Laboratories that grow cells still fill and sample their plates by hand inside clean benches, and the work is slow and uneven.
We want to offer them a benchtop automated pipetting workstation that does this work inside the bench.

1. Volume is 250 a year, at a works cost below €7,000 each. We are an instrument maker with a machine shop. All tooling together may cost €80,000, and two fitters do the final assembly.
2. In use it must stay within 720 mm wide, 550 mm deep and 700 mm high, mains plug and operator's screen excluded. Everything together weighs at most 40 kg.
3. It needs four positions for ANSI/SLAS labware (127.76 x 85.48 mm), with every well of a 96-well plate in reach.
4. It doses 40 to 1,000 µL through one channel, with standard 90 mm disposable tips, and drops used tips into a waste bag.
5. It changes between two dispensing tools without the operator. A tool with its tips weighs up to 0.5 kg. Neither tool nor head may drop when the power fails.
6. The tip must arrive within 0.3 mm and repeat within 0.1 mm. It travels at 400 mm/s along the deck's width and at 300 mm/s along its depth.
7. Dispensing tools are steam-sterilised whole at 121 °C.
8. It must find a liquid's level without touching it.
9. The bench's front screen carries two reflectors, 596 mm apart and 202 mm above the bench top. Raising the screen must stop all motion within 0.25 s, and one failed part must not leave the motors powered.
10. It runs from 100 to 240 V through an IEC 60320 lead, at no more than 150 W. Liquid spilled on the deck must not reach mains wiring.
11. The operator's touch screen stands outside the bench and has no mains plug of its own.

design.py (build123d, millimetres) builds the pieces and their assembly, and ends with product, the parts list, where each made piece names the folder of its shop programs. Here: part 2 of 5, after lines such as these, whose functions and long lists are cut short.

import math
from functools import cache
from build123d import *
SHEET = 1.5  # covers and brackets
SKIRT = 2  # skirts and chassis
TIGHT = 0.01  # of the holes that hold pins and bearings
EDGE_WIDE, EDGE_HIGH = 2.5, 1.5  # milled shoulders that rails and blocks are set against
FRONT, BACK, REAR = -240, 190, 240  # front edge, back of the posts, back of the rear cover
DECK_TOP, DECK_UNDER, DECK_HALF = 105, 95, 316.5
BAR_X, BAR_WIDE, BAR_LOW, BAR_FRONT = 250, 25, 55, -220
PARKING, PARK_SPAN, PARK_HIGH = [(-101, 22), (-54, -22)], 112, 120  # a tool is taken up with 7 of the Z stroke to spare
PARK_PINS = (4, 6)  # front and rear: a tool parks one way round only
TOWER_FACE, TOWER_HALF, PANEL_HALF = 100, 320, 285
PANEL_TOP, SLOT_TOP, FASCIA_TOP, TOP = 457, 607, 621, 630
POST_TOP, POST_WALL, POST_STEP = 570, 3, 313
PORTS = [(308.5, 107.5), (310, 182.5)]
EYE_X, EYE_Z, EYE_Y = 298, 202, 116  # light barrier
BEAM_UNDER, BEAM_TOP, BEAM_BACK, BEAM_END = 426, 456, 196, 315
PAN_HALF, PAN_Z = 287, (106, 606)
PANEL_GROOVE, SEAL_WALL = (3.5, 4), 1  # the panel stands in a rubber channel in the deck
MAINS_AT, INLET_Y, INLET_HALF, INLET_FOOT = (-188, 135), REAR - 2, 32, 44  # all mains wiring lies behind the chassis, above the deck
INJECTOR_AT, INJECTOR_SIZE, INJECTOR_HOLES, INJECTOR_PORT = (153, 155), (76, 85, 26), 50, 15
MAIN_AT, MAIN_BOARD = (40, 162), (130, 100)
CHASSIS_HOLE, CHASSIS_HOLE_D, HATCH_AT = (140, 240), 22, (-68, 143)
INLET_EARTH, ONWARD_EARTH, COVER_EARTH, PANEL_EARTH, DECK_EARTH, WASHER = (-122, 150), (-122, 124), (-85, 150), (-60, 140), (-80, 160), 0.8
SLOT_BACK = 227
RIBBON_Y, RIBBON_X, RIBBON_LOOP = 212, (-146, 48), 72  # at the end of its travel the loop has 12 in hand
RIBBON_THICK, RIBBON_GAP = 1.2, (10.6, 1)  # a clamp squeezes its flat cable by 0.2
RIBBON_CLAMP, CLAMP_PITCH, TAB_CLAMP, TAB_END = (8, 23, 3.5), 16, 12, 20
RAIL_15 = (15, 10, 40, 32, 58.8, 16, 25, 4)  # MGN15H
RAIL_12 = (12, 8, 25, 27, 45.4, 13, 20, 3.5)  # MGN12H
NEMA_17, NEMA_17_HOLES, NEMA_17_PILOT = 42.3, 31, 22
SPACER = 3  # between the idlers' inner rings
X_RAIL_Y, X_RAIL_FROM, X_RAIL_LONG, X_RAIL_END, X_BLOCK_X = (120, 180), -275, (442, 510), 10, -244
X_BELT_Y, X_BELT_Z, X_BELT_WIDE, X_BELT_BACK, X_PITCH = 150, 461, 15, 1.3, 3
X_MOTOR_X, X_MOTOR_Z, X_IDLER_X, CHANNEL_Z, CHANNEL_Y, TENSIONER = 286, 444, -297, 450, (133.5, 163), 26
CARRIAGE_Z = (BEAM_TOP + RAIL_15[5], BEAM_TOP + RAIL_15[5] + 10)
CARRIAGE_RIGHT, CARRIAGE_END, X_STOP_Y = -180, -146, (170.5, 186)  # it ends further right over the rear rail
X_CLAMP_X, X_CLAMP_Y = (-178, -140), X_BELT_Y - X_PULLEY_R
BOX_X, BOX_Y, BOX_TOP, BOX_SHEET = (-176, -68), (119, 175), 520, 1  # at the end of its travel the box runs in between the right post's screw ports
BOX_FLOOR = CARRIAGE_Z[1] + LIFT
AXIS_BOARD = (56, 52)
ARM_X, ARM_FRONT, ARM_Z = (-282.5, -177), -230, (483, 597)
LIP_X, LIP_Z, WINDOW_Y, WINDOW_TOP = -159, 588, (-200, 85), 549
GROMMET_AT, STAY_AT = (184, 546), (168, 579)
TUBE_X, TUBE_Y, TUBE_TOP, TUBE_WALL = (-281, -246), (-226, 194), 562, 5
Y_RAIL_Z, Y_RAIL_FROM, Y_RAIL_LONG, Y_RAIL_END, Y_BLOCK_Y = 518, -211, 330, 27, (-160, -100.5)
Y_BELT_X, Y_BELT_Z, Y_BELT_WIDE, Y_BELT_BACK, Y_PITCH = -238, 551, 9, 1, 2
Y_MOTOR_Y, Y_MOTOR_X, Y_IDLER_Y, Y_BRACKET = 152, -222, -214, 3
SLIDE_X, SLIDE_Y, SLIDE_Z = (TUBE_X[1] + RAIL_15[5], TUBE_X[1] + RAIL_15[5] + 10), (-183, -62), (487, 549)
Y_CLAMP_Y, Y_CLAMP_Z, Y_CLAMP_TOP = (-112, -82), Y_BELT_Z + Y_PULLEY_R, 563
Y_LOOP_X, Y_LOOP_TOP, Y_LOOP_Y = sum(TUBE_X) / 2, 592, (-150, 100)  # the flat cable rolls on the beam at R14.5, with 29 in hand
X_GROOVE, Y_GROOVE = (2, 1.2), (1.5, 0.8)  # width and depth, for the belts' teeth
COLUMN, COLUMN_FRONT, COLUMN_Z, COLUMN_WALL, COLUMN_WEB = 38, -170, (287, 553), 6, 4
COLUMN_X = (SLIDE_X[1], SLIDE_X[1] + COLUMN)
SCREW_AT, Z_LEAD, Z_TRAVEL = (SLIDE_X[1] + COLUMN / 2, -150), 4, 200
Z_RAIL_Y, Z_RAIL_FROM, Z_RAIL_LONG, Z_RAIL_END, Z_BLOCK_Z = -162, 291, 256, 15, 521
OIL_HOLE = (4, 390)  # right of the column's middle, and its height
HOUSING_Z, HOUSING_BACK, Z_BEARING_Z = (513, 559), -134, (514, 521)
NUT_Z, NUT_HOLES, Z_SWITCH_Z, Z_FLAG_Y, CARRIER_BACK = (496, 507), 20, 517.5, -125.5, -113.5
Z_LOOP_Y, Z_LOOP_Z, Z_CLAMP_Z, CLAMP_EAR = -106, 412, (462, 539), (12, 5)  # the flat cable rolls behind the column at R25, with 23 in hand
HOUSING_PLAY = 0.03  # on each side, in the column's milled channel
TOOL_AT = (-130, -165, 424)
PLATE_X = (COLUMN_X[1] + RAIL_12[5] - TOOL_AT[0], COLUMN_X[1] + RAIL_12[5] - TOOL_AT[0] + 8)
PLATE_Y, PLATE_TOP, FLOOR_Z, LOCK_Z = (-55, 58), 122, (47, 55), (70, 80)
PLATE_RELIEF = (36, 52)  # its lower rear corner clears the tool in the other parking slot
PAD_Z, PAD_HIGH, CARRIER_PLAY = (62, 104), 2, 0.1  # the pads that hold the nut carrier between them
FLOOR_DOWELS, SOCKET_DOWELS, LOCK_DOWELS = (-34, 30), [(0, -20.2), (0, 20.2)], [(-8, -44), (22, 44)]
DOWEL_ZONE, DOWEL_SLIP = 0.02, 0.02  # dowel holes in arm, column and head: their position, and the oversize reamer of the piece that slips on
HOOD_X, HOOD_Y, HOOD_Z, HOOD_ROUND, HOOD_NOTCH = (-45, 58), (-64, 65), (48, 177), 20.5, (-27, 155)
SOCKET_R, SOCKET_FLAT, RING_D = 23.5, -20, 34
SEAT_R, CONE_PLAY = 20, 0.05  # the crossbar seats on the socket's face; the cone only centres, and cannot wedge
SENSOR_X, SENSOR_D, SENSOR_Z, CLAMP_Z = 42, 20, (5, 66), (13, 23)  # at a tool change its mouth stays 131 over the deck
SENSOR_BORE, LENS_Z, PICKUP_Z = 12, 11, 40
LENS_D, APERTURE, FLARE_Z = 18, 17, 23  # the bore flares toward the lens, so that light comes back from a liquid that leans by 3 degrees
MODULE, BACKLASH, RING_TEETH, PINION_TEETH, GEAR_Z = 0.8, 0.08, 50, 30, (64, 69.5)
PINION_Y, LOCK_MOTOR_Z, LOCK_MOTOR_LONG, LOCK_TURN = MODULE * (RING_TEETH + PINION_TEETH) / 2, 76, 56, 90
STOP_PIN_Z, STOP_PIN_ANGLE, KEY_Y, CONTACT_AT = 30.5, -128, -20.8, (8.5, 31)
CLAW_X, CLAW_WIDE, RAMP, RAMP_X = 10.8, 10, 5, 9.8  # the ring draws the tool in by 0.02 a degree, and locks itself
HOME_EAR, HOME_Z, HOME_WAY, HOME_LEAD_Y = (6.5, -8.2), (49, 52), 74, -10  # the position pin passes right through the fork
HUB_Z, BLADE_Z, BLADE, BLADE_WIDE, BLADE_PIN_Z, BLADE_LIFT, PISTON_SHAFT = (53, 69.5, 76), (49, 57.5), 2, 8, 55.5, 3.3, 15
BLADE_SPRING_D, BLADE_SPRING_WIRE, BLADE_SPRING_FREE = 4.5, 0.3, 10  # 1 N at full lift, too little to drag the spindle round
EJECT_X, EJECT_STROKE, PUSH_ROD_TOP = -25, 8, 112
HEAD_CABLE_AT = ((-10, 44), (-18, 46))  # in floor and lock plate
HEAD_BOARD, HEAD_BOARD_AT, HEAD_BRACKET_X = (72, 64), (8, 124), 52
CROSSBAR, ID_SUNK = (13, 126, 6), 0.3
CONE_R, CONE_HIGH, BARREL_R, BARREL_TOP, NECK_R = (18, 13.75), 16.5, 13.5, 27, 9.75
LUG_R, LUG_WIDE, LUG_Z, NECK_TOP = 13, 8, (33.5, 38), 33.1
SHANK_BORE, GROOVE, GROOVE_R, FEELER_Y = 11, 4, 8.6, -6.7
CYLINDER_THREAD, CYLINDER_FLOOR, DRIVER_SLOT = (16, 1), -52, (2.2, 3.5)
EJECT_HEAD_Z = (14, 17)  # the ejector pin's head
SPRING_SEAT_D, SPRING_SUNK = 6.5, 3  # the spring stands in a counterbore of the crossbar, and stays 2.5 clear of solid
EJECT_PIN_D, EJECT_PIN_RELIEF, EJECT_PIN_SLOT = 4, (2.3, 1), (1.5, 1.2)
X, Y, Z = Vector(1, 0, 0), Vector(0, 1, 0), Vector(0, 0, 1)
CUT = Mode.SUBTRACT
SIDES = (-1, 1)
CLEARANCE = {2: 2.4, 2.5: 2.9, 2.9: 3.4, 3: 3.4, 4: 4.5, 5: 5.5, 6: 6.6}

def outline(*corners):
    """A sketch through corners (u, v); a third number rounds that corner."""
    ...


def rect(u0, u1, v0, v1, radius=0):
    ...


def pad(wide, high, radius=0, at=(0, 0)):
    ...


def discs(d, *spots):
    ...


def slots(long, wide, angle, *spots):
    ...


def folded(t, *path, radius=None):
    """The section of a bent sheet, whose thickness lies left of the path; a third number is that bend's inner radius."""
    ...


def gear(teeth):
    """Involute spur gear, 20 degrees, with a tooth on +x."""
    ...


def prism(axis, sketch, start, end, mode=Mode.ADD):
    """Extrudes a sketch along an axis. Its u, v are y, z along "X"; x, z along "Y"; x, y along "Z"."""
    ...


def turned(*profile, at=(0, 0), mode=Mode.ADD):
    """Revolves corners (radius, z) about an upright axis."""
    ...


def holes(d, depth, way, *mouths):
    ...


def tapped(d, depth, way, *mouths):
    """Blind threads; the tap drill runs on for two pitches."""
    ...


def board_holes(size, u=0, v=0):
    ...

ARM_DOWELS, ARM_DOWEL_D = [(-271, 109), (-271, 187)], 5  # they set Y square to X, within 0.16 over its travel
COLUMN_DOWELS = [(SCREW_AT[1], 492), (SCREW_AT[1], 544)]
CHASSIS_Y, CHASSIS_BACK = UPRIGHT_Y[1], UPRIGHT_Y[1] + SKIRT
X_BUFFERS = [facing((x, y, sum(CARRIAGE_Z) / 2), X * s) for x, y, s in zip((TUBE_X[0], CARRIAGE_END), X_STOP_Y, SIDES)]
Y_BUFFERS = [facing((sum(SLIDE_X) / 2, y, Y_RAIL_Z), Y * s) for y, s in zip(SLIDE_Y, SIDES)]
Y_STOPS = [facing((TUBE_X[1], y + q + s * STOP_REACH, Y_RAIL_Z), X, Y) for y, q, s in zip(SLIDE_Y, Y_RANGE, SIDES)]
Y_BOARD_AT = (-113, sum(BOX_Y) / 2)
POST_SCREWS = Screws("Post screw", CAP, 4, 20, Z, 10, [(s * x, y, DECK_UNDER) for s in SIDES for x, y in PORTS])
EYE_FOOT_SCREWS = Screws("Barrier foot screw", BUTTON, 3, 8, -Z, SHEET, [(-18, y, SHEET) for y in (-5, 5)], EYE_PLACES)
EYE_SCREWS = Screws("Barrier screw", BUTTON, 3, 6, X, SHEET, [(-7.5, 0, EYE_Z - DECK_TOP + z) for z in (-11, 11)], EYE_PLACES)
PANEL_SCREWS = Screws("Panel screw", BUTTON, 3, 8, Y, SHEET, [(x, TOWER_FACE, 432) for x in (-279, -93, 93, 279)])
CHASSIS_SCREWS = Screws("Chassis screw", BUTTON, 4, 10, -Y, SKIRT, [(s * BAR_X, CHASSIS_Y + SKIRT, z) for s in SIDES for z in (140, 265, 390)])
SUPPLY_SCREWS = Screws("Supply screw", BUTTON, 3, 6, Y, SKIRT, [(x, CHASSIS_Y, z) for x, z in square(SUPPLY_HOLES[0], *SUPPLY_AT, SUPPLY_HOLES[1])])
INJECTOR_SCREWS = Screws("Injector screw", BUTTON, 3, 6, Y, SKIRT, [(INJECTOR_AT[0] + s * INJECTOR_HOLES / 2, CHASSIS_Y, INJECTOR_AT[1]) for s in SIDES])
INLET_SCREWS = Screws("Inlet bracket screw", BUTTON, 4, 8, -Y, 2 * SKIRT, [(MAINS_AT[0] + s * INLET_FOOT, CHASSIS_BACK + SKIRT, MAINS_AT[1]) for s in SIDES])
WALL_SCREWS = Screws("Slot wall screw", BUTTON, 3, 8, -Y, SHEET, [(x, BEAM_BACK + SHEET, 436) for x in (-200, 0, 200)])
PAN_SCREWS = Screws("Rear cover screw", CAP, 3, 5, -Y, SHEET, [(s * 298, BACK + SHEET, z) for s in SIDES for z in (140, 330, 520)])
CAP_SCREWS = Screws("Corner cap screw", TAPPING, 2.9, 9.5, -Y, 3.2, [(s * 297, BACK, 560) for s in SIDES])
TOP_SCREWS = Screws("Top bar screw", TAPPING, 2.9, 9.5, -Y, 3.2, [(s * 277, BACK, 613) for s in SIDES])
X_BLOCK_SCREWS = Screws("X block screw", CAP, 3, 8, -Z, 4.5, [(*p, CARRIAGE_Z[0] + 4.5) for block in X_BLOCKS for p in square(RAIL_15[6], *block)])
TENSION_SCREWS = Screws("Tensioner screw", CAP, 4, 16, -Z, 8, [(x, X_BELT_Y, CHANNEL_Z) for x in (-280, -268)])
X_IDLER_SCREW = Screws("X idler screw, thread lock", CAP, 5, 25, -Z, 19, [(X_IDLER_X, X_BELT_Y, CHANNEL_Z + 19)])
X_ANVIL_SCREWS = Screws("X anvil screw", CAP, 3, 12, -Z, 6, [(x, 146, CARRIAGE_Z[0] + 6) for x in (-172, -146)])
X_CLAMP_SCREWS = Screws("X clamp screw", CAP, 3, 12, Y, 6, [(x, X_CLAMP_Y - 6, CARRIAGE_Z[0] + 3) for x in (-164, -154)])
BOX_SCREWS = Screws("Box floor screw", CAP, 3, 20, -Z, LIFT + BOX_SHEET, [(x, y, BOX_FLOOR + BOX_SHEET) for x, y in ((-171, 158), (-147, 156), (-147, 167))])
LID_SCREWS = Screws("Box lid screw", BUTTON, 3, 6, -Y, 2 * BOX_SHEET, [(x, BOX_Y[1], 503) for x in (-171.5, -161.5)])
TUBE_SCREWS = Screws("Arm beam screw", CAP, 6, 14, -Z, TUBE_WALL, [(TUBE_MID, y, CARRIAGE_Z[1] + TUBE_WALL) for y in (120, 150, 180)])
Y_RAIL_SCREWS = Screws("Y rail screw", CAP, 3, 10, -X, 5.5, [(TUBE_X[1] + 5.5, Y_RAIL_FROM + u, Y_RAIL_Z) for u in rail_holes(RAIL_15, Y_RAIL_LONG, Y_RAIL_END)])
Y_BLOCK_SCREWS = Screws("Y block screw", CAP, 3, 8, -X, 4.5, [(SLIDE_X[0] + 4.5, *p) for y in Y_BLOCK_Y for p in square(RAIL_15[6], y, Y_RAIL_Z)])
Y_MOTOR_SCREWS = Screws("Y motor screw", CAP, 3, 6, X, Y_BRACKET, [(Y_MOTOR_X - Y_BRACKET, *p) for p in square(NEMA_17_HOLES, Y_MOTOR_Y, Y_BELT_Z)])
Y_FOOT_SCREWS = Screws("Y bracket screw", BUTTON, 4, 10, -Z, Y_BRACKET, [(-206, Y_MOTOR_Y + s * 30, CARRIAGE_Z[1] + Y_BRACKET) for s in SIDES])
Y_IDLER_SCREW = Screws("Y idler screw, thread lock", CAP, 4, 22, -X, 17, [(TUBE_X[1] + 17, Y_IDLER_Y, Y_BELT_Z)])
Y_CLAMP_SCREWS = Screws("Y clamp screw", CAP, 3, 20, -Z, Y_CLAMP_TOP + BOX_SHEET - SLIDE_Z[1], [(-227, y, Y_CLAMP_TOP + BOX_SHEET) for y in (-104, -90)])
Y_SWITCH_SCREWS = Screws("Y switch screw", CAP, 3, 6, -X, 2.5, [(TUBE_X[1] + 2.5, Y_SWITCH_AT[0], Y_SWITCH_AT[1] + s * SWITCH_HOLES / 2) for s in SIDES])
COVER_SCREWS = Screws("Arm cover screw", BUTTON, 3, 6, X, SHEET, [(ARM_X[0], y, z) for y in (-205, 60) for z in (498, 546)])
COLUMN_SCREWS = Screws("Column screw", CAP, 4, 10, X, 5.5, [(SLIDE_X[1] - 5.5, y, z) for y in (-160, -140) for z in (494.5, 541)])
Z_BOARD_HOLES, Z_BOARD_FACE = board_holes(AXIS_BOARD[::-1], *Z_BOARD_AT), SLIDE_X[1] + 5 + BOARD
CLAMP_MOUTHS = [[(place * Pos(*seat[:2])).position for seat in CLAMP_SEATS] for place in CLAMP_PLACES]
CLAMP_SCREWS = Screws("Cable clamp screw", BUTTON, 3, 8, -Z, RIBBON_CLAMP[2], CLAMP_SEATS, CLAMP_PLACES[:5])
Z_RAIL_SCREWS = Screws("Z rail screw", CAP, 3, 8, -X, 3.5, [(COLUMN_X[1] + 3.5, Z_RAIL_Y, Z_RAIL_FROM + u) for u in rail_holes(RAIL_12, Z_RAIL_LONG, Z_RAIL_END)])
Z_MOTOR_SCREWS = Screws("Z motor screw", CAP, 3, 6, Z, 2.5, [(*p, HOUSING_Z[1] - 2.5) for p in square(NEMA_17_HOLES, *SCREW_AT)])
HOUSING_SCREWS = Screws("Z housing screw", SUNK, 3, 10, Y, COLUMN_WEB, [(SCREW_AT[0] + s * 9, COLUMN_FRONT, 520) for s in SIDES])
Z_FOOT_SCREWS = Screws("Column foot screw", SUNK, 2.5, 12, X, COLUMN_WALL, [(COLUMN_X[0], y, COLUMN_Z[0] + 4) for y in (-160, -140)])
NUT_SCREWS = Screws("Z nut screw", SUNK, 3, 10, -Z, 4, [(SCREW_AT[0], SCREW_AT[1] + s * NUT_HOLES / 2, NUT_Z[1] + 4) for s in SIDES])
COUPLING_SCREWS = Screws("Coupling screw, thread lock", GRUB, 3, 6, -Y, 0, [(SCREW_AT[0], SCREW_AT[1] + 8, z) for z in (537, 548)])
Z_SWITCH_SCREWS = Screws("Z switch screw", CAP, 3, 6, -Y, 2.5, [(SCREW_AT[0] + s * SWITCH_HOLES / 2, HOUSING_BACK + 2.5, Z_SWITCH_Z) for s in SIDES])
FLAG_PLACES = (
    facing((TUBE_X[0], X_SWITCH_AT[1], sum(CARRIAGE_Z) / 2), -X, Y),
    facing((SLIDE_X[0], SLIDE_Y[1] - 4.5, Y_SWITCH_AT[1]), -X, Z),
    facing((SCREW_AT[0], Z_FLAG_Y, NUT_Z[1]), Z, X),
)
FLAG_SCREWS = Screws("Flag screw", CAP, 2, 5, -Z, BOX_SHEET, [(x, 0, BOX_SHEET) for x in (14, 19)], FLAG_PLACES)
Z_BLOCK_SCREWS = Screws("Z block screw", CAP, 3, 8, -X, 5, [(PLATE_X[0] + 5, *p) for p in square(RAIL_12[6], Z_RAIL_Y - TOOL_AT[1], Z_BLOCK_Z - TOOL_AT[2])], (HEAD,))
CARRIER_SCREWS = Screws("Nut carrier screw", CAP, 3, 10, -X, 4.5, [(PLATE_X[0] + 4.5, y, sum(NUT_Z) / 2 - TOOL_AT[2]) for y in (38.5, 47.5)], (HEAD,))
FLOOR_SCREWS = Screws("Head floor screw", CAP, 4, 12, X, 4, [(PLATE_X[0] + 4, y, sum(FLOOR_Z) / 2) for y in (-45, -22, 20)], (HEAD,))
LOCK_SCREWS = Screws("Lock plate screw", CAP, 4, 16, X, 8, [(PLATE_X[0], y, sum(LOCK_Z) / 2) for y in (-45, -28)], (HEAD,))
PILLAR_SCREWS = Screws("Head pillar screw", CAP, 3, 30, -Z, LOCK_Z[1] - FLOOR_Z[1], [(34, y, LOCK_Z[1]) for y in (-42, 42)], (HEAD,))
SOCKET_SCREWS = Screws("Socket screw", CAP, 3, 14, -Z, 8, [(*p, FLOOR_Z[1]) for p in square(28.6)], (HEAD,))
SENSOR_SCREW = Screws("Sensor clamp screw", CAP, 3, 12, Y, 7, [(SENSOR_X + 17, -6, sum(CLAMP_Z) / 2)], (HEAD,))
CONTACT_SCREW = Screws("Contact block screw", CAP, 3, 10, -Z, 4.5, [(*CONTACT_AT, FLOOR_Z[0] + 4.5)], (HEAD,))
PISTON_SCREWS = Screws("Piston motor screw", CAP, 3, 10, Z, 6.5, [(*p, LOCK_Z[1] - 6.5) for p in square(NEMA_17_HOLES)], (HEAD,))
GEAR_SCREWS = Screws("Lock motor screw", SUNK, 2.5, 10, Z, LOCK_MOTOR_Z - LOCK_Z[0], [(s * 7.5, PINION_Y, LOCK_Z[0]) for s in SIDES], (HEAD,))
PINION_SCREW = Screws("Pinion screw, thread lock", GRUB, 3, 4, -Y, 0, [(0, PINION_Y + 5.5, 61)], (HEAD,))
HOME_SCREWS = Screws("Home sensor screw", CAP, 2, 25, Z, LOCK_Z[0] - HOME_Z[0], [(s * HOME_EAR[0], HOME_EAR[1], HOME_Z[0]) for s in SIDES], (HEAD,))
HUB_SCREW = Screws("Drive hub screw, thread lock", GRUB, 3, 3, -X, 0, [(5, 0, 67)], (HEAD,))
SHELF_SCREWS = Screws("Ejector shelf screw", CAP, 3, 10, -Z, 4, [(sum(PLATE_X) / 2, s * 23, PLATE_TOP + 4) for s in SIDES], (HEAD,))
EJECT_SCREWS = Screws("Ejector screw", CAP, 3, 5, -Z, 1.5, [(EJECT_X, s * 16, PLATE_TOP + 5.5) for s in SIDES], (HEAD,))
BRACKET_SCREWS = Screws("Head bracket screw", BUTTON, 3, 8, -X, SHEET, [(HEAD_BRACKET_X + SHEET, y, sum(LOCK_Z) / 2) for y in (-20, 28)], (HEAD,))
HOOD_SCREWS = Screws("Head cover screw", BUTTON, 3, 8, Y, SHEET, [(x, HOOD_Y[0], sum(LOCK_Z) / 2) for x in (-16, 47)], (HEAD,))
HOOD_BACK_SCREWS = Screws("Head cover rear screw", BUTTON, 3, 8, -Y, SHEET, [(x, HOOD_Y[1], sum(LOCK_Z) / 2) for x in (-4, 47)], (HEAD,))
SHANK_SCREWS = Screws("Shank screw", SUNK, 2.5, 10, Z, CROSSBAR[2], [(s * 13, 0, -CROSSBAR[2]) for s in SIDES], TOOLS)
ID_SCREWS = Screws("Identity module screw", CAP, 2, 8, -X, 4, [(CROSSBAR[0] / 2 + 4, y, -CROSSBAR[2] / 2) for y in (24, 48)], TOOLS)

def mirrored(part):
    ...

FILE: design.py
def make_front_panel():
    """It stands in the deck's groove, held by four screws near its top, and lifts out upward."""
    with BuildPart() as panel:
        prism("Y", rect(0.2 - PANEL_HALF, PANEL_HALF - 0.2, DECK_TOP - PANEL_GROOVE[1] + SEAL_WALL, PANEL_TOP), TOWER_FACE, TOWER_FACE + SHEET)
        prism("Y", discs(4, PANEL_EARTH), TOWER_FACE, TOWER_FACE + SHEET, CUT)  # its stud is pressed in flush and painted over
        PANEL_SCREWS.clearance()
    return panel.part


def post_section():
    """The white side post, an extrusion with a screw port in each of its two outer corners."""
    w, step = POST_WALL, TOWER_FACE + 6
    return outline(
        (PANEL_HALF, TOWER_FACE, 0.5), (POST_STEP, TOWER_FACE, 1.5), (POST_STEP, step, 0.5), (TOWER_HALF, step, 3), (TOWER_HALF, BACK, 3), (PAN_HALF, BACK, 0.5),
        (PAN_HALF, BACK - w, 0.5), (306, BACK - w, 0.5), (306, 178.5, 2), (TOWER_HALF - w, 178.5, 0.5), (TOWER_HALF - w, 111.5, 0.5), (304.5, 111.5, 2), (304.5, TOWER_FACE + w, 0.5), (PANEL_HALF, TOWER_FACE + w, 0.5),
    ) - discs(3.3, *PORTS)


@cache
def make_right_post():
    with BuildPart() as post:
        prism("Z", post_section(), DECK_TOP, POST_TOP)
        prism("Y", slots(16, 6, 90, (EYE_X, EYE_Z)), TOWER_FACE, TOWER_FACE + POST_WALL, CUT)
        holes(4, 12, Z, *POST_SCREWS.mouths[2:])
        PAN_SCREWS.thread(POST_WALL, only=slice(3, 6))
        CAP_SCREWS.clearance(only=slice(1, 2))
    return post.part


def make_left_post():
    return mirrored(make_right_post())


def top_section():
    """Fascia, shelf and crown of the top bar."""
    crown, w = TOWER_FACE + 14, POST_WALL
    return outline(
        (TOWER_FACE, SLOT_TOP), (TOWER_FACE + w, SLOT_TOP), (TOWER_FACE + w, FASCIA_TOP - w, 0.5), (crown + 1.5, FASCIA_TOP - w, 4), (crown + 10.5, TOP - w, 13), (BACK - w, TOP - w, 7),
        (BACK - w, 600), (BACK, 600), (BACK, TOP, 10), (crown + 9, TOP, 16), (crown, FASCIA_TOP, 1), (TOWER_FACE, FASCIA_TOP, 2),
    )


def make_top_bar():
    with BuildPart() as bar:
        prism("X", top_section(), -PANEL_HALF, PANEL_HALF)
        TOP_SCREWS.clearance()
    return bar.part


@cache
def make_right_cap():
    crown, edge, w = TOWER_FACE + 14, TOWER_HALF + 3, POST_WALL
    with BuildPart() as cap:
        prism("X", outline((crown - 2, POST_TOP), (BACK + 1, POST_TOP), (BACK + 1, TOP, 10), (crown + 9, TOP, 16), (crown - 2, FASCIA_TOP - 2, 6)), PANEL_HALF, edge)
        fillet([e for e in cap.faces().sort_by(Axis.X)[-1].edges() if e.center().Z > POST_TOP + 1], 5)
        prism("X", outline((TOWER_FACE - 0.5, POST_TOP), (crown + 4, POST_TOP), (crown + 4, FASCIA_TOP), (TOWER_FACE - 0.5, FASCIA_TOP, 2)), PANEL_HALF, POST_STEP + 3)
        prism("X", discs(46, (151, 599)), edge - 1, edge + 2)
        fillet(cap.faces().sort_by(Axis.X)[-1].edges(), 1.2)
        prism("X", outline((TOWER_FACE + w, POST_TOP), (BACK - w, POST_TOP), (BACK - w, TOP - w - 1, 7), (crown + 11, TOP - w - 1, 13), (crown + 2, FASCIA_TOP - w), (TOWER_FACE + w, FASCIA_TOP - w)), PANEL_HALF, POST_STEP, CUT)
        prism("X", rect(crown + 4, BACK - 7, POST_TOP, TOP - 8, 0), POST_STEP, edge - w - 1, CUT)
        # Tongues for the post and the top bar
        prism("Y", rect(290, 304, POST_TOP - 16, POST_TOP + 6), BACK - w - 0.2, BACK - w - 7.5)
        prism("Y", rect(290, 304, POST_TOP, POST_TOP + 6), BACK - w - 1, BACK - w + 1)
        prism("Y", rect(288, 303, POST_TOP - 12, POST_TOP + 6), TOWER_FACE + w + 0.2, TOWER_FACE + 2 * w)
        prism("Y", rect(288, 303, POST_TOP, POST_TOP + 6), TOWER_FACE + w - 1, TOWER_FACE + w + 1)
        prism("Y", rect(271, PANEL_HALF + 8, 607, 619), BACK - w - 0.2, BACK - w - 7.5)
        prism("Y", rect(PANEL_HALF, PANEL_HALF + 8, 607, 619), BACK - w - 1, BACK - w + 1)
        prism("Y", rect(271, PANEL_HALF + 8, 610, FASCIA_TOP - w - 0.3), TOWER_FACE + w + 0.3, TOWER_FACE + 10)
        prism("Y", rect(PANEL_HALF, PANEL_HALF + 8, 610, FASCIA_TOP - 2), TOWER_FACE + w - 1, TOWER_FACE + 10)
        CAP_SCREWS.thread(7.3, only=slice(1, 2))
        TOP_SCREWS.thread(7.3, only=slice(1, 2))
    return cap.part


def make_left_cap():
    return mirrored(make_right_cap())


def make_rear_cover():
    t, (low, high), bent = SHEET, PAN_Z, 2 * SHEET
    with BuildPart() as cover:
        prism("Z", folded(t, (305, BACK + t), (PAN_HALF, BACK + t), (PAN_HALF, REAR), (-PAN_HALF, REAR), (-PAN_HALF, BACK + t), (-305, BACK + t)), low + bent, high - bent)
        prism("X", folded(t, (BACK + 0.5, low), (REAR, low), (REAR, high), (BACK + 0.5, high)), bent - PAN_HALF, PAN_HALF - bent)
        for s in SIDES:
            prism("Y", rect(s * (PAN_HALF - t), s * 306, 545, high), BACK, BACK + bent + 1, CUT)
        prism("Y", slots(50, 4, 90, *[(x, z) for x in range(-224, 225, 14) for z in (275, 385)]), REAR - t, REAR, CUT)
        for left, right in ((MAIN_AT[0] - 14, MAIN_AT[0] + 44), (INJECTOR_AT[0] - 27, INJECTOR_AT[0] + 27)):
            prism("Z", rect(left, right, BACK, 214), low, low + t, CUT)  # RJ45 and USB plugs
        prism("Y", pad(51, 31.5, 2, MAINS_AT), REAR - t, REAR, CUT)
        prism("Y", discs(4, COVER_EARTH), REAR - t, REAR, CUT)
        PAN_SCREWS.clearance()
    return cover.part


def make_chassis():  # braces the uprights, and carries inlet, supply, main board and injector on its back
    through = (CHASSIS_Y, CHASSIS_BACK)
    with BuildPart() as chassis:
        prism("Y", rect(-BAR_X - 8, BAR_X + 8, DECK_TOP + 3, BEAM_UNDER - 6, 3), *through)
        for x in (-150, 0, 150):
            prism("Y", pad(110, 90, 12, (x, 345)), *through, CUT)
        prism("Y", pad(70, 56, 12, HATCH_AT), *through, CUT)  # to the panel's and the deck's earth leads
        prism("Y", discs(CHASSIS_HOLE_D, CHASSIS_HOLE), *through, CUT)
        prism("Y", discs(4.2, *board_holes(MAIN_BOARD, *MAIN_AT)), *through, CUT)
        prism("Y", discs(4, INLET_EARTH, ONWARD_EARTH), *through, CUT)
        holes(5.4, SKIRT, Y, *INLET_SCREWS.mouths)
        for screws in (CHASSIS_SCREWS, SUPPLY_SCREWS, INJECTOR_SCREWS):
            screws.clearance()
    return chassis.part


def make_inlet_bracket():
    (x, z), face, toe = MAINS_AT, INLET_Y - SKIRT, INLET_FOOT + 8
    with BuildPart() as bracket:
        prism("Z", folded(SKIRT, (x - toe, CHASSIS_BACK), (x - INLET_HALF, CHASSIS_BACK), (x - INLET_HALF, face), (x + INLET_HALF, face), (x + INLET_HALF, CHASSIS_BACK), (x + toe, CHASSIS_BACK)), z - 22, z + 22)
        prism("Y", pad(47.4, 27.9, 1, MAINS_AT), face, INLET_Y, CUT)  # IEC 60320 C14 module
        INLET_SCREWS.clearance()
    return bracket.part


def make_slot_wall():
    """The white back of the slot; its ledge is the trough of the flat cable."""
    with BuildPart() as wall:
        prism("X", folded(SHEET, (SLOT_BACK, 602), (SLOT_BACK, CHANNEL_Z + 2), (BEAM_BACK, CHANNEL_Z + 2), (BEAM_BACK, BEAM_UNDER + 2)), 2 - PANEL_HALF, PANEL_HALF - 2)
        prism("Z", pad(22, 14, 2, (RIBBON_X[1] - 20, RIBBON_Y)), CHANNEL_Z, CHANNEL_Z + 3, CUT)
        holes(4.2, SHEET, -Z, *CLAMP_MOUTHS[0])
        holes(7, SLOT_BACK + SHEET - BOX_Y[1], Y, *LID_SCREWS.seats)  # for the driver, with the arm at home and the rear cover off
        WALL_SCREWS.clearance()
    return wall.part


@cache
def make_barrier_bracket():
    with BuildPart() as bracket:
        prism("Y", folded(SHEET, (-25, 0), (-6, 0), (-6, EYE_Z - DECK_TOP + 17)), -10, 10)
        EYE_FOOT_SCREWS.clearance()
        EYE_SCREWS.clearance()
    return bracket.part


# ---------------------------------------------------------------- X carriage and arm


def flag_threads(which):
    place = FLAG_PLACES[which]
    way = (place * Pos(FLAG_SCREWS.way)).position - place.position
    tapped(2, 5, way, *[(place * Pos(p)).position for p in FLAG_SCREWS.mouths])


def buffer_threads(buffers):
    for place in buffers:
        tapped(3, 6.5, -Plane(place).z_dir, place.position)


def make_x_carriage():  # its shoulder lies against both rear blocks, and is milled in one set-up with the arm's dowel holes
    right, end, edge = CARRIAGE_RIGHT, CARRIAGE_END, X_RAIL_Y[1] + RAIL_15[3] / 2
    plan = outline(
        (TUBE_X[0], 102), (right, 102, 2), (right, X_CLAMP_Y, 5.5), (X_CLAMP_X[1], X_CLAMP_Y), (X_CLAMP_X[1], 171, 3),
        (end, 177, 5.5), (end, edge + EDGE_WIDE), (TUBE_X[0], edge + EDGE_WIDE),
    )
    with BuildPart() as carriage:
        prism("Z", plan, *CARRIAGE_Z)
        prism("Z", rect(TUBE_X[0], end, edge, edge + EDGE_WIDE), CARRIAGE_Z[0], CARRIAGE_Z[0] - EDGE_HIGH)
        prism("Z", discs(ARM_DOWEL_D - 2 * TIGHT, *ARM_DOWELS), *CARRIAGE_Z, CUT)
        X_BLOCK_SCREWS.clearance(sunk=6)
        X_ANVIL_SCREWS.clearance(sunk=4)
        for screws in (TUBE_SCREWS, Y_FOOT_SCREWS, BOX_SCREWS):
            screws.thread(10)
        X_CLAMP_SCREWS.thread()
        flag_threads(0)
        buffer_threads(X_BUFFERS)
    return carriage.part


X_GROOVES = [sum(X_CLAMP_X) / 2 + (k - 5.5) * X_PITCH for k in range(12)]


def make_x_anvil():
    with BuildPart() as anvil:
        prism("Z", rect(*X_CLAMP_X, X_CLAMP_Y, X_CLAMP_Y + 10), X_BELT_Z - 8.5, CARRIAGE_Z[0])
        for x in X_GROOVES:
            prism("Z", pad(X_GROOVE[0], 2 * X_GROOVE[1], 0, (x, X_CLAMP_Y)), X_BELT_Z - 8.5, CARRIAGE_Z[0], CUT)
        X_ANVIL_SCREWS.thread()
    return anvil.part


def make_x_clamp():  # rocks on its heel and squeezes the belt
    face, back = X_CLAMP_Y - X_BELT_BACK + 0.2, X_CLAMP_Y - 6
    with BuildPart() as clamp:
        prism("X", outline((back, X_BELT_Z - 8.5), (face, X_BELT_Z - 8.5), (face, CARRIAGE_Z[1] - 3.5), (X_CLAMP_Y, CARRIAGE_Z[1] - 3.5), (X_CLAMP_Y, CARRIAGE_Z[1]), (back, CARRIAGE_Z[1])), X_CLAMP_X[0] + 4, X_CLAMP_X[1] - 4)
        X_CLAMP_SCREWS.clearance()
    return clamp.part


def make_tensioner():
    with BuildPart() as slide:
        prism("Z", rect(X_IDLER_X - 11, -260.5, X_BELT_Y - TENSIONER / 2 + 0.1, X_BELT_Y + TENSIONER / 2 - 0.1, 5.5), CHANNEL_Z - 8, CHANNEL_Z)
        prism("Z", slots(9.5, 4.5, 0, *[(p.X, p.Y) for p in TENSION_SCREWS.seats]), CHANNEL_Z - 8, CHANNEL_Z, CUT)
        X_IDLER_SCREW.thread(8)
    return slide.part


@cache
def tube(outer, bore, long):
    with BuildPart() as ring:
        prism("Z", discs(outer) - discs(bore), 0, long)
    return ring.part


def make_x_idler_spacer():
    return tube(6.8, 5.1, SPACER)


def make_y_idler_spacer():
    return tube(5.5, 4.1, SPACER)


@cache
def make_flag():  # breaks the beam of a home switch
    with BuildPart() as flag:
        prism("Y", folded(BOX_SHEET, (-BOX_SHEET / 2, 11.5), (-BOX_SHEET / 2, 0), (22, 0)), -4, 4)
        FLAG_SCREWS.clearance()
    return flag.part


def make_box_floor():
    """Its tab carries the moving end of the flat cable, which runs off over a turned-down lip."""
    t, (front, back), tab = BOX_SHEET, (BOX_Y[0] + BOX_SHEET + 0.3, BOX_Y[1] - BOX_SHEET), RIBBON_X[0]
    left, right, end, near, far = tab - 8, tab + 8, tab + TAB_END, RIBBON_Y - 13, RIBBON_Y + 13
    with BuildPart() as floor:
        prism("Z", outline((BOX_X[0], front), (BOX_X[1], front), (BOX_X[1], back), (right, back, 1), (right, near, 1), (end, near), (end, far), (left, far, 2), (left, back - 3), (BOX_X[0], back - 3)), BOX_FLOOR, BOX_FLOOR + t)
        prism("Y", folded(t, (end - 2, BOX_FLOOR), (end + 2, BOX_FLOOR, 3), (end + 6, BOX_FLOOR - 4)), near, far)
        prism("X", folded(t, (back - 6, BOX_FLOOR), (back, BOX_FLOOR), (back, 513)), BOX_X[0], left - 3)
        holes(4.2, t, -Z, *CLAMP_MOUTHS[1])
        prism("Z", discs(4.2, *board_holes(AXIS_BOARD, *Y_BOARD_AT)), BOX_FLOOR, BOX_FLOOR + t, CUT)
        holes(4.2, t, -Y, *[p - Y * t for p in LID_SCREWS.seats])
        BOX_SCREWS.clearance()
    return floor.part


@cache
def make_ribbon_clamp():  # two screws draw it down on a flat cable; its edges are rounded in the barrel
    (wide, long, high), (gap, deep) = RIBBON_CLAMP, RIBBON_GAP
    with BuildPart() as clamp:
        prism("Z", pad(wide, long, 1), 0, high)
        prism("Z", pad(wide, gap), 0, deep, CUT)
        CLAMP_SCREWS.clearance()
    return clamp.part


LID_HOLE, LID_GROMMET, ARM_GROMMET = (-158, BOX_Y[1] - 16), 10, 12


def make_box_lid():
    with BuildPart() as lid:
        prism("X", folded(BOX_SHEET, (BOX_Y[1], BOX_FLOOR + 1.5), (BOX_Y[1], BOX_TOP), (BOX_Y[0], BOX_TOP), (BOX_Y[0], BOX_FLOOR - 1)), *BOX_X)
        prism("Z", discs(LID_GROMMET, LID_HOLE) + rect(BOX_X[0] - 1, LID_HOLE[0], LID_HOLE[1] - 2.5, LID_HOLE[1] + 2.5), BOX_TOP - BOX_SHEET, BOX_TOP, CUT)  # the leads are laid in from the edge
        prism("Y", rect(RIBBON_X[0] - 8, RIBBON_X[0] + 14, BOX_FLOOR, BOX_FLOOR + 22), BOX_Y[1] - BOX_SHEET, BOX_Y[1], CUT)  # wider on the side where the flat cable turns to its plug
        LID_SCREWS.clearance()
    return lid.part


def arm_section():
    """An extruded box; its foot, the rail's seat and the shoulder under the rail are milled."""
    (left, right), low, w, edge = TUBE_X, CARRIAGE_Z[1], TUBE_WALL, Y_RAIL_Z - RAIL_15[0] / 2
    return rect(left, right, low, TUBE_TOP) + rect(right - 1, right + EDGE_HIGH, edge - EDGE_WIDE, edge) - rect(left + w, right - w, low + w, TUBE_TOP - w)


def make_arm_beam():
    (left, right), low, w = TUBE_X, CARRIAGE_Z[1], TUBE_WALL
    with BuildPart() as beam:
        prism("Y", arm_section(), *TUBE_Y)
        TUBE_SCREWS.clearance()
        holes(11, w, -Z, *[(p.X, p.Y, TUBE_TOP) for p in TUBE_SCREWS.seats])  # for the key
        holes(ARM_DOWEL_D + DOWEL_SLIP, w, Z, *[(*p, low) for p in ARM_DOWELS])
        holes(8, right - left, X, *[(left, p.Y, p.Z) for p in COLUMN_SCREWS.seats])  # for the key
        holes(6, w, -X, *[stop.position for stop in Y_STOPS])
        holes(3, w, -Z, *CLAMP_MOUTHS[4])
        for screws in (Y_RAIL_SCREWS, Y_IDLER_SCREW, COVER_SCREWS):
            screws.thread(w)
        Y_SWITCH_SCREWS.thread(w, only=slice(1, 2))
        Y_SWITCH_SCREWS.thread(only=slice(1))
    return beam.part

def make_y_bracket():
    t, low, half = Y_BRACKET, CARRIAGE_Z[1], 21
    with BuildPart() as bracket:
        prism("Y", folded(t, (Y_MOTOR_X - t, STAY_AT[1] + 7), (Y_MOTOR_X - t, low), (-197, low)), Y_MOTOR_Y - half, Y_MOTOR_Y + half)
        prism("Z", rect(-215, -197, Y_MOTOR_Y - 39, Y_MOTOR_Y + 39, 2), low, low + t)
        prism("Z", slots(8.5, 4.5, 90, *[(p.X, p.Y) for p in Y_FOOT_SCREWS.seats]), low, low + t, CUT)  # tensions the belt
        prism("X", discs(NEMA_17_PILOT + 0.3, (Y_MOTOR_Y, Y_BELT_Z)), Y_MOTOR_X - t, Y_MOTOR_X, CUT)
        prism("X", rect(Y_MOTOR_Y - half - 5, Y_MOTOR_Y + 1, Y_RAIL_Z - 9, Y_RAIL_Z + 9, 2), Y_MOTOR_X - t, Y_MOTOR_X, CUT)  # for the end stop
        holes(3, t, -X, (Y_MOTOR_X, *STAY_AT))
        Y_MOTOR_SCREWS.clearance()
    return bracket.part


def make_arm_cover():
    t, (left, right), (low, high), bent = SHEET, ARM_X, ARM_Z, 2 * SHEET
    with BuildPart() as cover:
        prism("Y", folded(t, (LIP_X, LIP_Z), (LIP_X, high), (left, high), (left, low)), ARM_FRONT + bent, BEAM_BACK)
        prism("X", folded(t, (ARM_FRONT + 10, high), (ARM_FRONT, high), (ARM_FRONT, high - 6)), left + bent, LIP_X - bent)
        prism("Y", outline((left, low, 3), (right, low, 3), (right, LIP_Z, 3), (LIP_X, LIP_Z), (LIP_X, high - bent - 0.5), (left, high - bent - 0.5)), ARM_FRONT, ARM_FRONT + t)
        prism("X", rect(ARM_FRONT + t + 0.2, ARM_FRONT + 10, low, high - bent - 0.5), left, left + t)
        COVER_SCREWS.clearance()
    return cover.part


def make_arm_side():
    """Spot-welded under the lip; the column's slide runs in its window."""
    t, right, (low, high) = SHEET, ARM_X[1], ARM_Z
    through = (right - t, right)
    with BuildPart() as side:
        prism("Y", folded(t, (LIP_X - 2 * t, high - t), (right - t, high - t), (right - t, low)), ARM_FRONT + 2 * t, BEAM_BACK)
        prism("X", rect(*WINDOW_Y, low - 5, WINDOW_TOP, 2), *through, CUT)
        prism("X", discs(ARM_GROMMET, GROMMET_AT) + rect(GROMMET_AT[0], BEAM_BACK + 1, GROMMET_AT[1] - 4, GROMMET_AT[1] + 4), *through, CUT)  # open to the rear, so that the cover slides off the leads
        prism("X", discs(4, (117, 525)), *through, CUT)
        prism("X", slots(7.4, CLEARANCE[3], 0, STAY_AT), *through, CUT)  # the stay moves with the Y motor
    return side.part


# ---------------------------------------------------------------- Y carriage and column


def make_y_carriage():  # it hangs on the blocks by its shoulder; its ear carries the fixed end of the Z loop
    (front, back), (low, top), (near, far), foot = SLIDE_Y, SLIDE_Z, [Z_LOOP_Y + s * CLAMP_EAR[0] for s in SIDES], Z_CLAMP_Z[0] - CLAMP_EAR[1]
    plan = outline((front, low, 2), (near, low, 5.5), (near, foot, 2), (far, foot, 2), (far, low, 5.5), (back, low, 2), (back, top, 2), (front, top, 2))
    with BuildPart() as slide:
        prism("X", plan, *SLIDE_X)
        prism("X", plan & rect(*SLIDE_Y, Y_RAIL_Z + RAIL_15[3] / 2, SLIDE_Z[1]), SLIDE_X[0], SLIDE_X[0] - EDGE_HIGH)
        prism("X", discs(4 - 2 * TIGHT, *COLUMN_DOWELS), SLIDE_X[1], SLIDE_X[0] - EDGE_HIGH, CUT)
        Y_BLOCK_SCREWS.clearance(sunk=6)
        COLUMN_SCREWS.clearance(sunk=6.5)
        tapped(3, 6.5, -X, *[(SLIDE_X[1], *p) for p in Z_BOARD_HOLES])
        holes(3, SLIDE_X[1] - SLIDE_X[0], -X, *CLAMP_MOUTHS[2])
        Y_CLAMP_SCREWS.thread()
        flag_threads(1)
        buffer_threads(Y_BUFFERS)
    return slide.part


Y_GROOVES, Y_GROOVE_X = [sum(Y_CLAMP_Y) / 2 + (k - 6.5) * Y_PITCH for k in range(14)], (Y_BELT_X - 6, Y_BELT_X + 5)


def make_y_anvil():
    with BuildPart() as anvil:
        prism("Z", rect(Y_BELT_X - 5, SLIDE_X[1], *Y_CLAMP_Y), SLIDE_Z[1], Y_CLAMP_Z)
        prism("Z", slots(Y_GROOVE_X[1] - Y_GROOVE_X[0] + Y_GROOVE[0], Y_GROOVE[0], 0, *[(sum(Y_GROOVE_X) / 2, y) for y in Y_GROOVES]), Y_CLAMP_Z, Y_CLAMP_Z - Y_GROOVE[1], CUT)
        Y_CLAMP_SCREWS.clearance()
    return anvil.part


def make_y_clamp():
    face, top = Y_CLAMP_Z + Y_BELT_BACK - 0.2, Y_CLAMP_TOP
    with BuildPart() as clamp:
        prism("Y", outline((Y_BELT_X - 5, face), (SLIDE_X[1] - 3, face), (SLIDE_X[1] - 3, Y_CLAMP_Z), (SLIDE_X[1], Y_CLAMP_Z), (SLIDE_X[1], top), (Y_BELT_X - 5, top)), *Y_CLAMP_Y)
        Y_CLAMP_SCREWS.clearance()
    return clamp.part


def make_loop_bracket():  # holds the upper leg of the Y loop over the beam
    web = Y_BELT_X + 3
    with BuildPart() as bracket:
        prism("Y", folded(BOX_SHEET, (Y_LOOP_X - 13, Y_LOOP_TOP), (web, Y_LOOP_TOP), (web, Y_CLAMP_TOP), (SLIDE_X[1] - 1, Y_CLAMP_TOP)), *Y_CLAMP_Y)
        holes(4.2, BOX_SHEET, Z, *CLAMP_MOUTHS[5])
        Y_CLAMP_SCREWS.clearance()
    return bracket.part


def column_section():
    """An extruded channel; its left face, the channel itself, the rail's seat and the shoulder behind the rail are milled."""
    (left, right), front, back, w, edge = COLUMN_X, COLUMN_FRONT, COLUMN_FRONT + COLUMN, COLUMN_WALL, Z_RAIL_Y + RAIL_12[0] / 2
    return outline(
        (left, front, 2), (right, front, 1), (right, edge), (right + EDGE_HIGH, edge), (right + EDGE_HIGH, edge + EDGE_WIDE), (right, edge + EDGE_WIDE), (right, back, 1),
        (right - w, back), (right - w, front + COLUMN_WEB), (left + w, front + COLUMN_WEB), (left + w, back), (left, back, 1),
    )


def make_column():
    with BuildPart() as column:
        prism("Z", column_section(), *COLUMN_Z)
        holes(4 + DOWEL_SLIP, COLUMN_WALL, X, *[(COLUMN_X[0], *p) for p in COLUMN_DOWELS])
        holes(2.8, COLUMN_WEB, Y, (SCREW_AT[0] + OIL_HOLE[0], COLUMN_FRONT, OIL_HOLE[1]))  # to oil the lead screw
        COLUMN_SCREWS.thread(COLUMN_WALL)
        Z_RAIL_SCREWS.thread(COLUMN_WALL)
        HOUSING_SCREWS.clearance()
        Z_FOOT_SCREWS.clearance()
    return column.part


def plug_section(left_play, right_play):
    """What fits into the column's channel; its bevels let the motor's screws pass."""
    left, right, front, back = COLUMN_X[0] + COLUMN_WALL + left_play, COLUMN_X[1] - COLUMN_WALL - right_play, COLUMN_FRONT + COLUMN_WEB, HOUSING_BACK
    return outline((left + 1.1, front), (right - 1.1, front), (right, front + 6), (right, back - 6), (right - 1.1, back), (left + 1.1, back), (left, back - 6), (left, front + 6))


def make_z_housing():  # seats for 686 bearings and a NEMA 17 pilot
    (low, top), (lower, upper), seat, pilot = HOUSING_Z, Z_BEARING_Z, (13 - TIGHT) / 2, NEMA_17_PILOT / 2 + 0.05
    with BuildPart() as housing:
        prism("Z", pad(42, 42, 3, SCREW_AT), COLUMN_Z[1], top)
        prism("Z", plug_section(HOUSING_PLAY, HOUSING_PLAY), low, COLUMN_Z[1])
        turned((0, low), (seat, low), (seat, lower + 5), (5.5, lower + 5), (5.5, upper), (seat, upper), (seat, upper + 5), (pilot, upper + 5), (pilot, top), (0, top), at=SCREW_AT, mode=CUT)
        holes(6, 10, -Y, *[(p.X, HOUSING_BACK, p.Z) for p in COUPLING_SCREWS.seats])  # for the coupling's key
        Z_MOTOR_SCREWS.clearance(sunk=3.5)
        HOUSING_SCREWS.thread()
        Z_SWITCH_SCREWS.thread()
    return housing.part


def make_column_foot():  # guides the end of the lead screw and stops the nut
    with BuildPart() as foot:
        prism("Z", plug_section(0, 0.2), COLUMN_Z[0], COLUMN_Z[0] + 8)
        prism("Z", discs(6.2, SCREW_AT), COLUMN_Z[0], COLUMN_Z[0] + 8, CUT)
        Z_FOOT_SCREWS.thread()
    return foot.part


def make_nut_carrier():
    (x, y), face = SCREW_AT, TOOL_AT[0] + PLATE_X[0]
    with BuildPart() as carrier:
        prism("Z", outline((x - 11.5, y - 14.5, 2), (x + 11.5, y - 14.5, 2), (x + 11.5, -130.5, 2.5), (face, -130.5), (face, CARRIER_BACK), (face - 11, CARRIER_BACK, 1), (face - 11, -120, 2.5), (x - 11.5, -120, 2)), *NUT_Z)
        prism("Z", discs(14.1, SCREW_AT), *NUT_Z, CUT)
        NUT_SCREWS.thread(NUT_Z[1] - NUT_Z[0])
        tapped(3, 6.5, -X, *[p + TOOL_AT for p in CARRIER_SCREWS.mouths])
        flag_threads(2)
    return carrier.part


# ---------------------------------------------------------------- head


def make_head_plate():  # the nut carrier lies between two pads; the upper one is the Z block's shoulder too
    edge, (low, high) = Z_RAIL_Y - TOOL_AT[1] + RAIL_12[3] / 2, [z - TOOL_AT[2] for z in NUT_Z]
    (front, back), foot, (relief, over) = PLATE_Y, FLOOR_Z[0] - 1, PLATE_RELIEF
    ear, under = Z_LOOP_Y - TOOL_AT[1] + CLAMP_EAR[0], Z_CLAMP_Z[1] - TOOL_AT[2] - CLAMP_EAR[1]  # for the moving end of the Z loop
    with BuildPart() as plate:
        prism("X", outline((front, foot, 2), (relief, foot, 2), (relief + 6, over, 5.5), (back, over, 2), (back, under, 5.5), (ear, under, 2), (ear, PLATE_TOP, 2), (front, PLATE_TOP, 2)), *PLATE_X)
        for span in ((PAD_Z[0], low - CARRIER_PLAY), (high, PAD_Z[1])):
            prism("X", rect(edge, CARRIER_BACK - TOOL_AT[1], *span), PLATE_X[0], PLATE_X[0] - PAD_HIGH)
        prism("X", discs(3 + DOWEL_SLIP, *[(y, sum(FLOOR_Z) / 2) for y in FLOOR_DOWELS]), *PLATE_X, CUT)
        Z_BLOCK_SCREWS.clearance(sunk=4)
        CARRIER_SCREWS.clearance(sunk=4)
        FLOOR_SCREWS.clearance(sunk=4)
        holes(3, PLATE_X[1] - PLATE_X[0], X, *[p - TOOL_AT for p in CLAMP_MOUTHS[3]])
        LOCK_SCREWS.clearance()
        SHELF_SCREWS.thread()
    return plate.part


def make_head_floor():  # its notch clears the tool in the other parking slot
    with BuildPart() as floor:
        prism("Z", outline((PLATE_X[1], -52, 2), (40, -52, 2), (40, -37, 5.5), (55, -37, 2), (55, 52, 2), (PLATE_X[1], 52, 2)), *FLOOR_Z)
        for d, spot in ((RING_D + 0.3, (0, 0)), (SENSOR_D + 1, (SENSOR_X, 0)), (5.1, (EJECT_X, 0)), (10, HEAD_CABLE_AT[0])):
            prism("Z", discs(d, spot), *FLOOR_Z, CUT)
        prism("Z", discs(3 + DOWEL_SLIP, *SOCKET_DOWELS) + discs(4 - 2 * TIGHT, *LOCK_DOWELS), *FLOOR_Z, CUT)
        holes(3 - 2 * TIGHT, 6.5, X, *[(PLATE_X[1], y, sum(FLOOR_Z) / 2) for y in FLOOR_DOWELS])
        SOCKET_SCREWS.clearance()
        CONTACT_SCREW.clearance(sunk=4)
        PILLAR_SCREWS.thread(8)
        FLOOR_SCREWS.thread()
    return floor.part


def make_lock_plate():
    with BuildPart() as plate:
        prism("Z", rect(PLATE_X[1], HEAD_BRACKET_X, HOOD_Y[0] + SHEET, HOOD_Y[1] - SHEET, 2), *LOCK_Z)
        for d, spot in ((8.6, (0, 0)), (7.1, (0, PINION_Y)), (6.5, (EJECT_X, 0)), (11, (SENSOR_X - 6, 0)), (10, HEAD_CABLE_AT[1]), *[(4, p) for p in LOCK_DOWELS]):
            prism("Z", discs(d, spot), *LOCK_Z, CUT)
        prism("Z", discs(NEMA_17_PILOT + 0.1), LOCK_Z[1], LOCK_Z[1] - 2.2, CUT)
        prism("Z", discs(20.5, (0, PINION_Y)), LOCK_Z[1], LOCK_MOTOR_Z, CUT)
        prism("Z", rect(-3, 3, -34, 0, 2.5), LOCK_Z[1], HOME_WAY, CUT)  # way of the home sensor's lead
        prism("Z", pad(6, 10, 2.5, (0, HOME_LEAD_Y - 2)), *LOCK_Z, CUT)  # and of its plug
        PISTON_SCREWS.clearance(sunk=4)
        for screws in (GEAR_SCREWS, PILLAR_SCREWS):
            screws.clearance()
        for screws in (LOCK_SCREWS, HOME_SCREWS, BRACKET_SCREWS, HOOD_SCREWS, HOOD_BACK_SCREWS):
            screws.thread()
    return plate.part


PIN_SLOT_FLOOR, SLIT = -8, 2


def pin_slot():
    """The ring's pin runs here."""
    return slots(36.5, 4.4, 0, (0, STOP_PIN_Z))


def socket_body():
    """Before the sensor's clamp is slit."""
    mouth, throat = [r + CONE_PLAY for r in CONE_R]
    with BuildSketch() as clamp:
        add(discs(SENSOR_D + 8, (SENSOR_X, 0)) + rect(0, SENSOR_X, -14, 14) + rect(SENSOR_X, SENSOR_X + 20, -6, 6, 1) + discs(2 * SOCKET_R))
        fillet([v for v in clamp.vertices() if abs(abs(v.Y) - 6) < 0.01 and v.X < SENSOR_X + 15 or abs(abs(v.Y) - 14) < 0.01 and v.X < SOCKET_R], 3.2)
    with BuildPart() as socket:
        prism("Z", discs(2 * SOCKET_R), 0, FLOOR_Z[0])
        prism("Z", clamp.sketch, *CLAMP_Z)
        prism("Z", rect(-SOCKET_R - 1, SOCKET_FLAT, -SOCKET_R, SOCKET_R), 0, FLOOR_Z[0], CUT)
        turned((0, 0), (mouth, 0), (throat, CONE_HIGH), (throat, BARREL_TOP + 0.5), (RING_D / 2, BARREL_TOP + 0.5), (RING_D / 2, FLOOR_Z[0]), (0, FLOOR_Z[0]), mode=CUT)
        prism("Z", discs(SENSOR_D, (SENSOR_X, 0)), *CLAMP_Z, CUT)
        prism("Y", pin_slot(), -SOCKET_R, PIN_SLOT_FLOOR, CUT)
        holes(2.5 - 2 * TIGHT, 5.5, Z, (0, KEY_Y, 0))
        holes(3 - 2 * TIGHT, 6.5, -Z, *[(*p, FLOOR_Z[0]) for p in SOCKET_DOWELS])
        SOCKET_SCREWS.thread()
        SENSOR_SCREW.clearance()
        SENSOR_SCREW.thread(5)
    return socket.part


def make_tool_socket():
    with BuildPart() as socket:
        add(socket_body())
        prism("Z", rect(SENSOR_X, SENSOR_X + 21, -SLIT / 2, SLIT / 2), *CLAMP_Z, CUT)
    return socket.part


STOP_PIN_WAY = X.rotate(Axis.Z, STOP_PIN_ANGLE)


def lug_gate():
    """The ring's bore, but for its two claws."""
    return discs(2 * LUG_R + 1) - [pad(6, CLAW_WIDE, 0, (s * (CLAW_X + 3), 0)) for s in SIDES]


def ramp(side, above):
    """A cutter's way over (1) or under (-1) the sloping plane in which claw and lug meet."""
    return Pos(0, LUG_Z[0]) * Rot(0, 0, side * RAMP) * slots(15, 4, 0, (0, 2 * above))


def ring_body():
    """Before its claws are cut."""
    low, step, bore = BARREL_TOP + 0.5, LUG_Z[0] + 1, CLAW_X - 0.2
    with BuildPart() as ring:
        prism("Z", discs(RING_D - 0.06), low, GEAR_Z[0])
        prism("Z", gear(RING_TEETH), *GEAR_Z)
        turned((0, low), (bore, low), (bore, step), (LUG_R + 0.5, step), (LUG_R + 0.5, GEAR_Z[1]), (0, GEAR_Z[1]), mode=CUT)
        holes(3 - 2 * TIGHT, RING_D / 2 - CLAW_X + 1, -STOP_PIN_WAY, STOP_PIN_WAY * (RING_D / 2) + Z * STOP_PIN_Z)
    return ring.part


def make_lock_ring():
    with BuildPart() as ring:
        add(ring_body())
        prism("Z", lug_gate(), BARREL_TOP, LUG_Z[1], CUT)
        for side in SIDES:
            prism("X", ramp(side, 1), side * RAMP_X, side * RING_D, CUT)
    return ring.part


def make_lock_pinion():
    with BuildPart() as pinion:
        prism("Z", discs(11), 58, GEAR_Z[0])
        prism("Z", gear(PINION_TEETH), *GEAR_Z)
        prism("Z", discs(4), 58, GEAR_Z[1], CUT)
        holes(3, 5.5, -X, (5.5, 0, PINION_SCREW.seats[0].Z))
    return pinion.part


HUB_SLOT = (BLADE + 0.2, BLADE_Z[1] + BLADE_LIFT + 0.2)  # its width and its top
BLADE_SPRING_FITTED = LOCK_Z[1] - PISTON_SHAFT - BLADE_Z[1]


def make_drive_hub():
    low, shoulder, top = HUB_Z
    with BuildPart() as hub:
        turned((2.5, low), (5, low), (5, shoulder), (4, shoulder), (4, top), (2.5, top))
        prism("Z", pad(HUB_SLOT[0], 12), low, HUB_SLOT[1], CUT)
        holes(2, 10, -X, (5, 0, BLADE_PIN_Z))
        HUB_SCREW.thread(5)
    return hub.part


def make_drive_blade():  # gives way until it finds the slot in the tool's driver; its tang seats the spring
    (low, top), half = BLADE_Z, BLADE_WIDE / 2
    with BuildPart() as blade:
        prism("X", outline((-half, low, 0.5), (half, low, 0.5), (half, top), (1.3, top), (1.3, top + 2.5, 0.5), (-1.3, top + 2.5, 0.5), (-1.3, top), (-half, top)), -BLADE / 2, BLADE / 2)
        prism("X", slots(2.2 + BLADE_LIFT, 2.2, 90, (0, BLADE_PIN_Z - 0.1 - BLADE_LIFT / 2)), -BLADE / 2, BLADE / 2, CUT)
    return blade.part


def make_blade_spring():
    return tube(BLADE_SPRING_D, BLADE_SPRING_D - 2 * BLADE_SPRING_WIRE, BLADE_SPRING_FITTED)


def make_push_rod():  # its thread sets the ejector's stroke, and a nut locks it
    low, top = EJECT_HEAD_Z[1], PUSH_ROD_TOP
    with BuildPart() as rod:
        turned((0, low), (2, low), (2.5, low + 0.5), (2.5, top), (0, top))
        tapped(3, 7, -Z, (0, 0, top))
        holes(2, 5, Y, (0, -2.5, top - 14))  # for a tommy bar
    return rod.part


def make_ejector_shelf():
    with BuildPart() as shelf:
        prism("Z", rect(PLATE_X[0], EJECT_X + 13, -28, 28, 2), PLATE_TOP, PLATE_TOP + 4)
        prism("Z", discs(8.1, (EJECT_X, 0)), PLATE_TOP, PLATE_TOP + 4, CUT)
        SHELF_SCREWS.clearance()
        EJECT_SCREWS.thread(4)
    return shelf.part


def make_sensor_tube():
    r, (low, top) = SENSOR_D / 2 - 0.015, SENSOR_Z
    with BuildPart() as barrel:
        turned((LENS_D / 2, low), (r - 0.5, low), (r, low + 0.5), (r, top - 0.5), (r - 0.5, top), (8, top), (8, PICKUP_Z), (SENSOR_BORE / 2, PICKUP_Z),
               (SENSOR_BORE / 2, FLARE_Z), (APERTURE / 2, LENS_Z), (LENS_D / 2, LENS_Z))
    return barrel.part


def make_head_bracket():
    y, z = HEAD_BOARD_AT
    with BuildPart() as bracket:
        prism("X", rect(y - HEAD_BOARD[0] / 2 - 3, y + HEAD_BOARD[0] / 2 + 3, LOCK_Z[0], z + HEAD_BOARD[1] / 2 + 3, 3), HEAD_BRACKET_X, HEAD_BRACKET_X + SHEET)
        prism("X", discs(4.2, *board_holes(HEAD_BOARD, y, z)), HEAD_BRACKET_X, HEAD_BRACKET_X + SHEET, CUT)
        BRACKET_SCREWS.clearance()
    return bracket.part


def make_head_cover():
    """One blank: front, rounded brow, top and back, and the right wall folded from the front."""
    t, (left, right), (front, back), (low, top), (notch_x, notch_z) = SHEET, HOOD_X, HOOD_Y, HOOD_Z, HOOD_NOTCH
    brow = top - HOOD_ROUND - t
    with BuildPart() as cover:
        prism("X", folded(t, (back, low), (back, top), (front, top, HOOD_ROUND), (front, brow)), notch_x, right - t - 0.2)
        prism("Y", outline((left, low, 1), (right - 2 * t, low), (right - 2 * t, brow), (notch_x, brow), (notch_x, notch_z - 2), (left, notch_z - 2, 1)), front, front + t)
        prism("Z", folded(t, (right - 8, front), (right, front), (right, front + 8)), low, brow - 2)
        prism("X", outline((front + 2 * t, low), (back, low), (back, top, 2 * t), (front + 2 * t, top, HOOD_ROUND - t)), right - t, right)
        HOOD_SCREWS.clearance()
        HOOD_BACK_SCREWS.clearance()
    return cover.part


# ---------------------------------------------------------------- dispensing tool


@cache
def make_tool_crossbar():
    wide, long, thick = CROSSBAR
    with BuildSketch() as plan:
        add(pad(wide, long, 1.5) + discs(2 * SEAT_R) + rect(EJECT_X - 5, 0, -5, 5, 2))
        fillet([v for v in plan.vertices() if abs(math.hypot(v.X, v.Y) - SEAT_R) < 0.01 and abs(v.Y) > 1], 2.2)
    with BuildPart() as bar:
        prism("Z", plan.sketch, -thick, 0)
        for d, spots in ((CYLINDER_THREAD[0], [(0, 0)]), *[(pin + 0.3, [(0, s * PARK_SPAN / 2)]) for pin, s in zip(PARK_PINS, SIDES)], (EJECT_PIN_D + 0.1, [(EJECT_X, 0)]), (2.7, [(0, KEY_Y)])):
            prism("Z", discs(d, *spots), -thick, 0, CUT)
        turned((0, 0), (2.15, 0), (1.35, -0.8), (0, -0.8), at=(0, KEY_Y), mode=CUT)
        holes(SPRING_SEAT_D, SPRING_SUNK, -Z, (EJECT_X, 0, 0))
        SHANK_SCREWS.clearance()
        ID_SCREWS.thread()
    return bar.part


def wing_grooves():
    quarter = [(GROOVE / 2 + 1.5, 3.8), (GROOVE / 2, 6.4), (GROOVE / 2, GROOVE_R)]
    half = quarter + [(-u, v) for u, v in quarter[::-1]]
    return outline(*half, *[(-u, -v) for u, v in half])
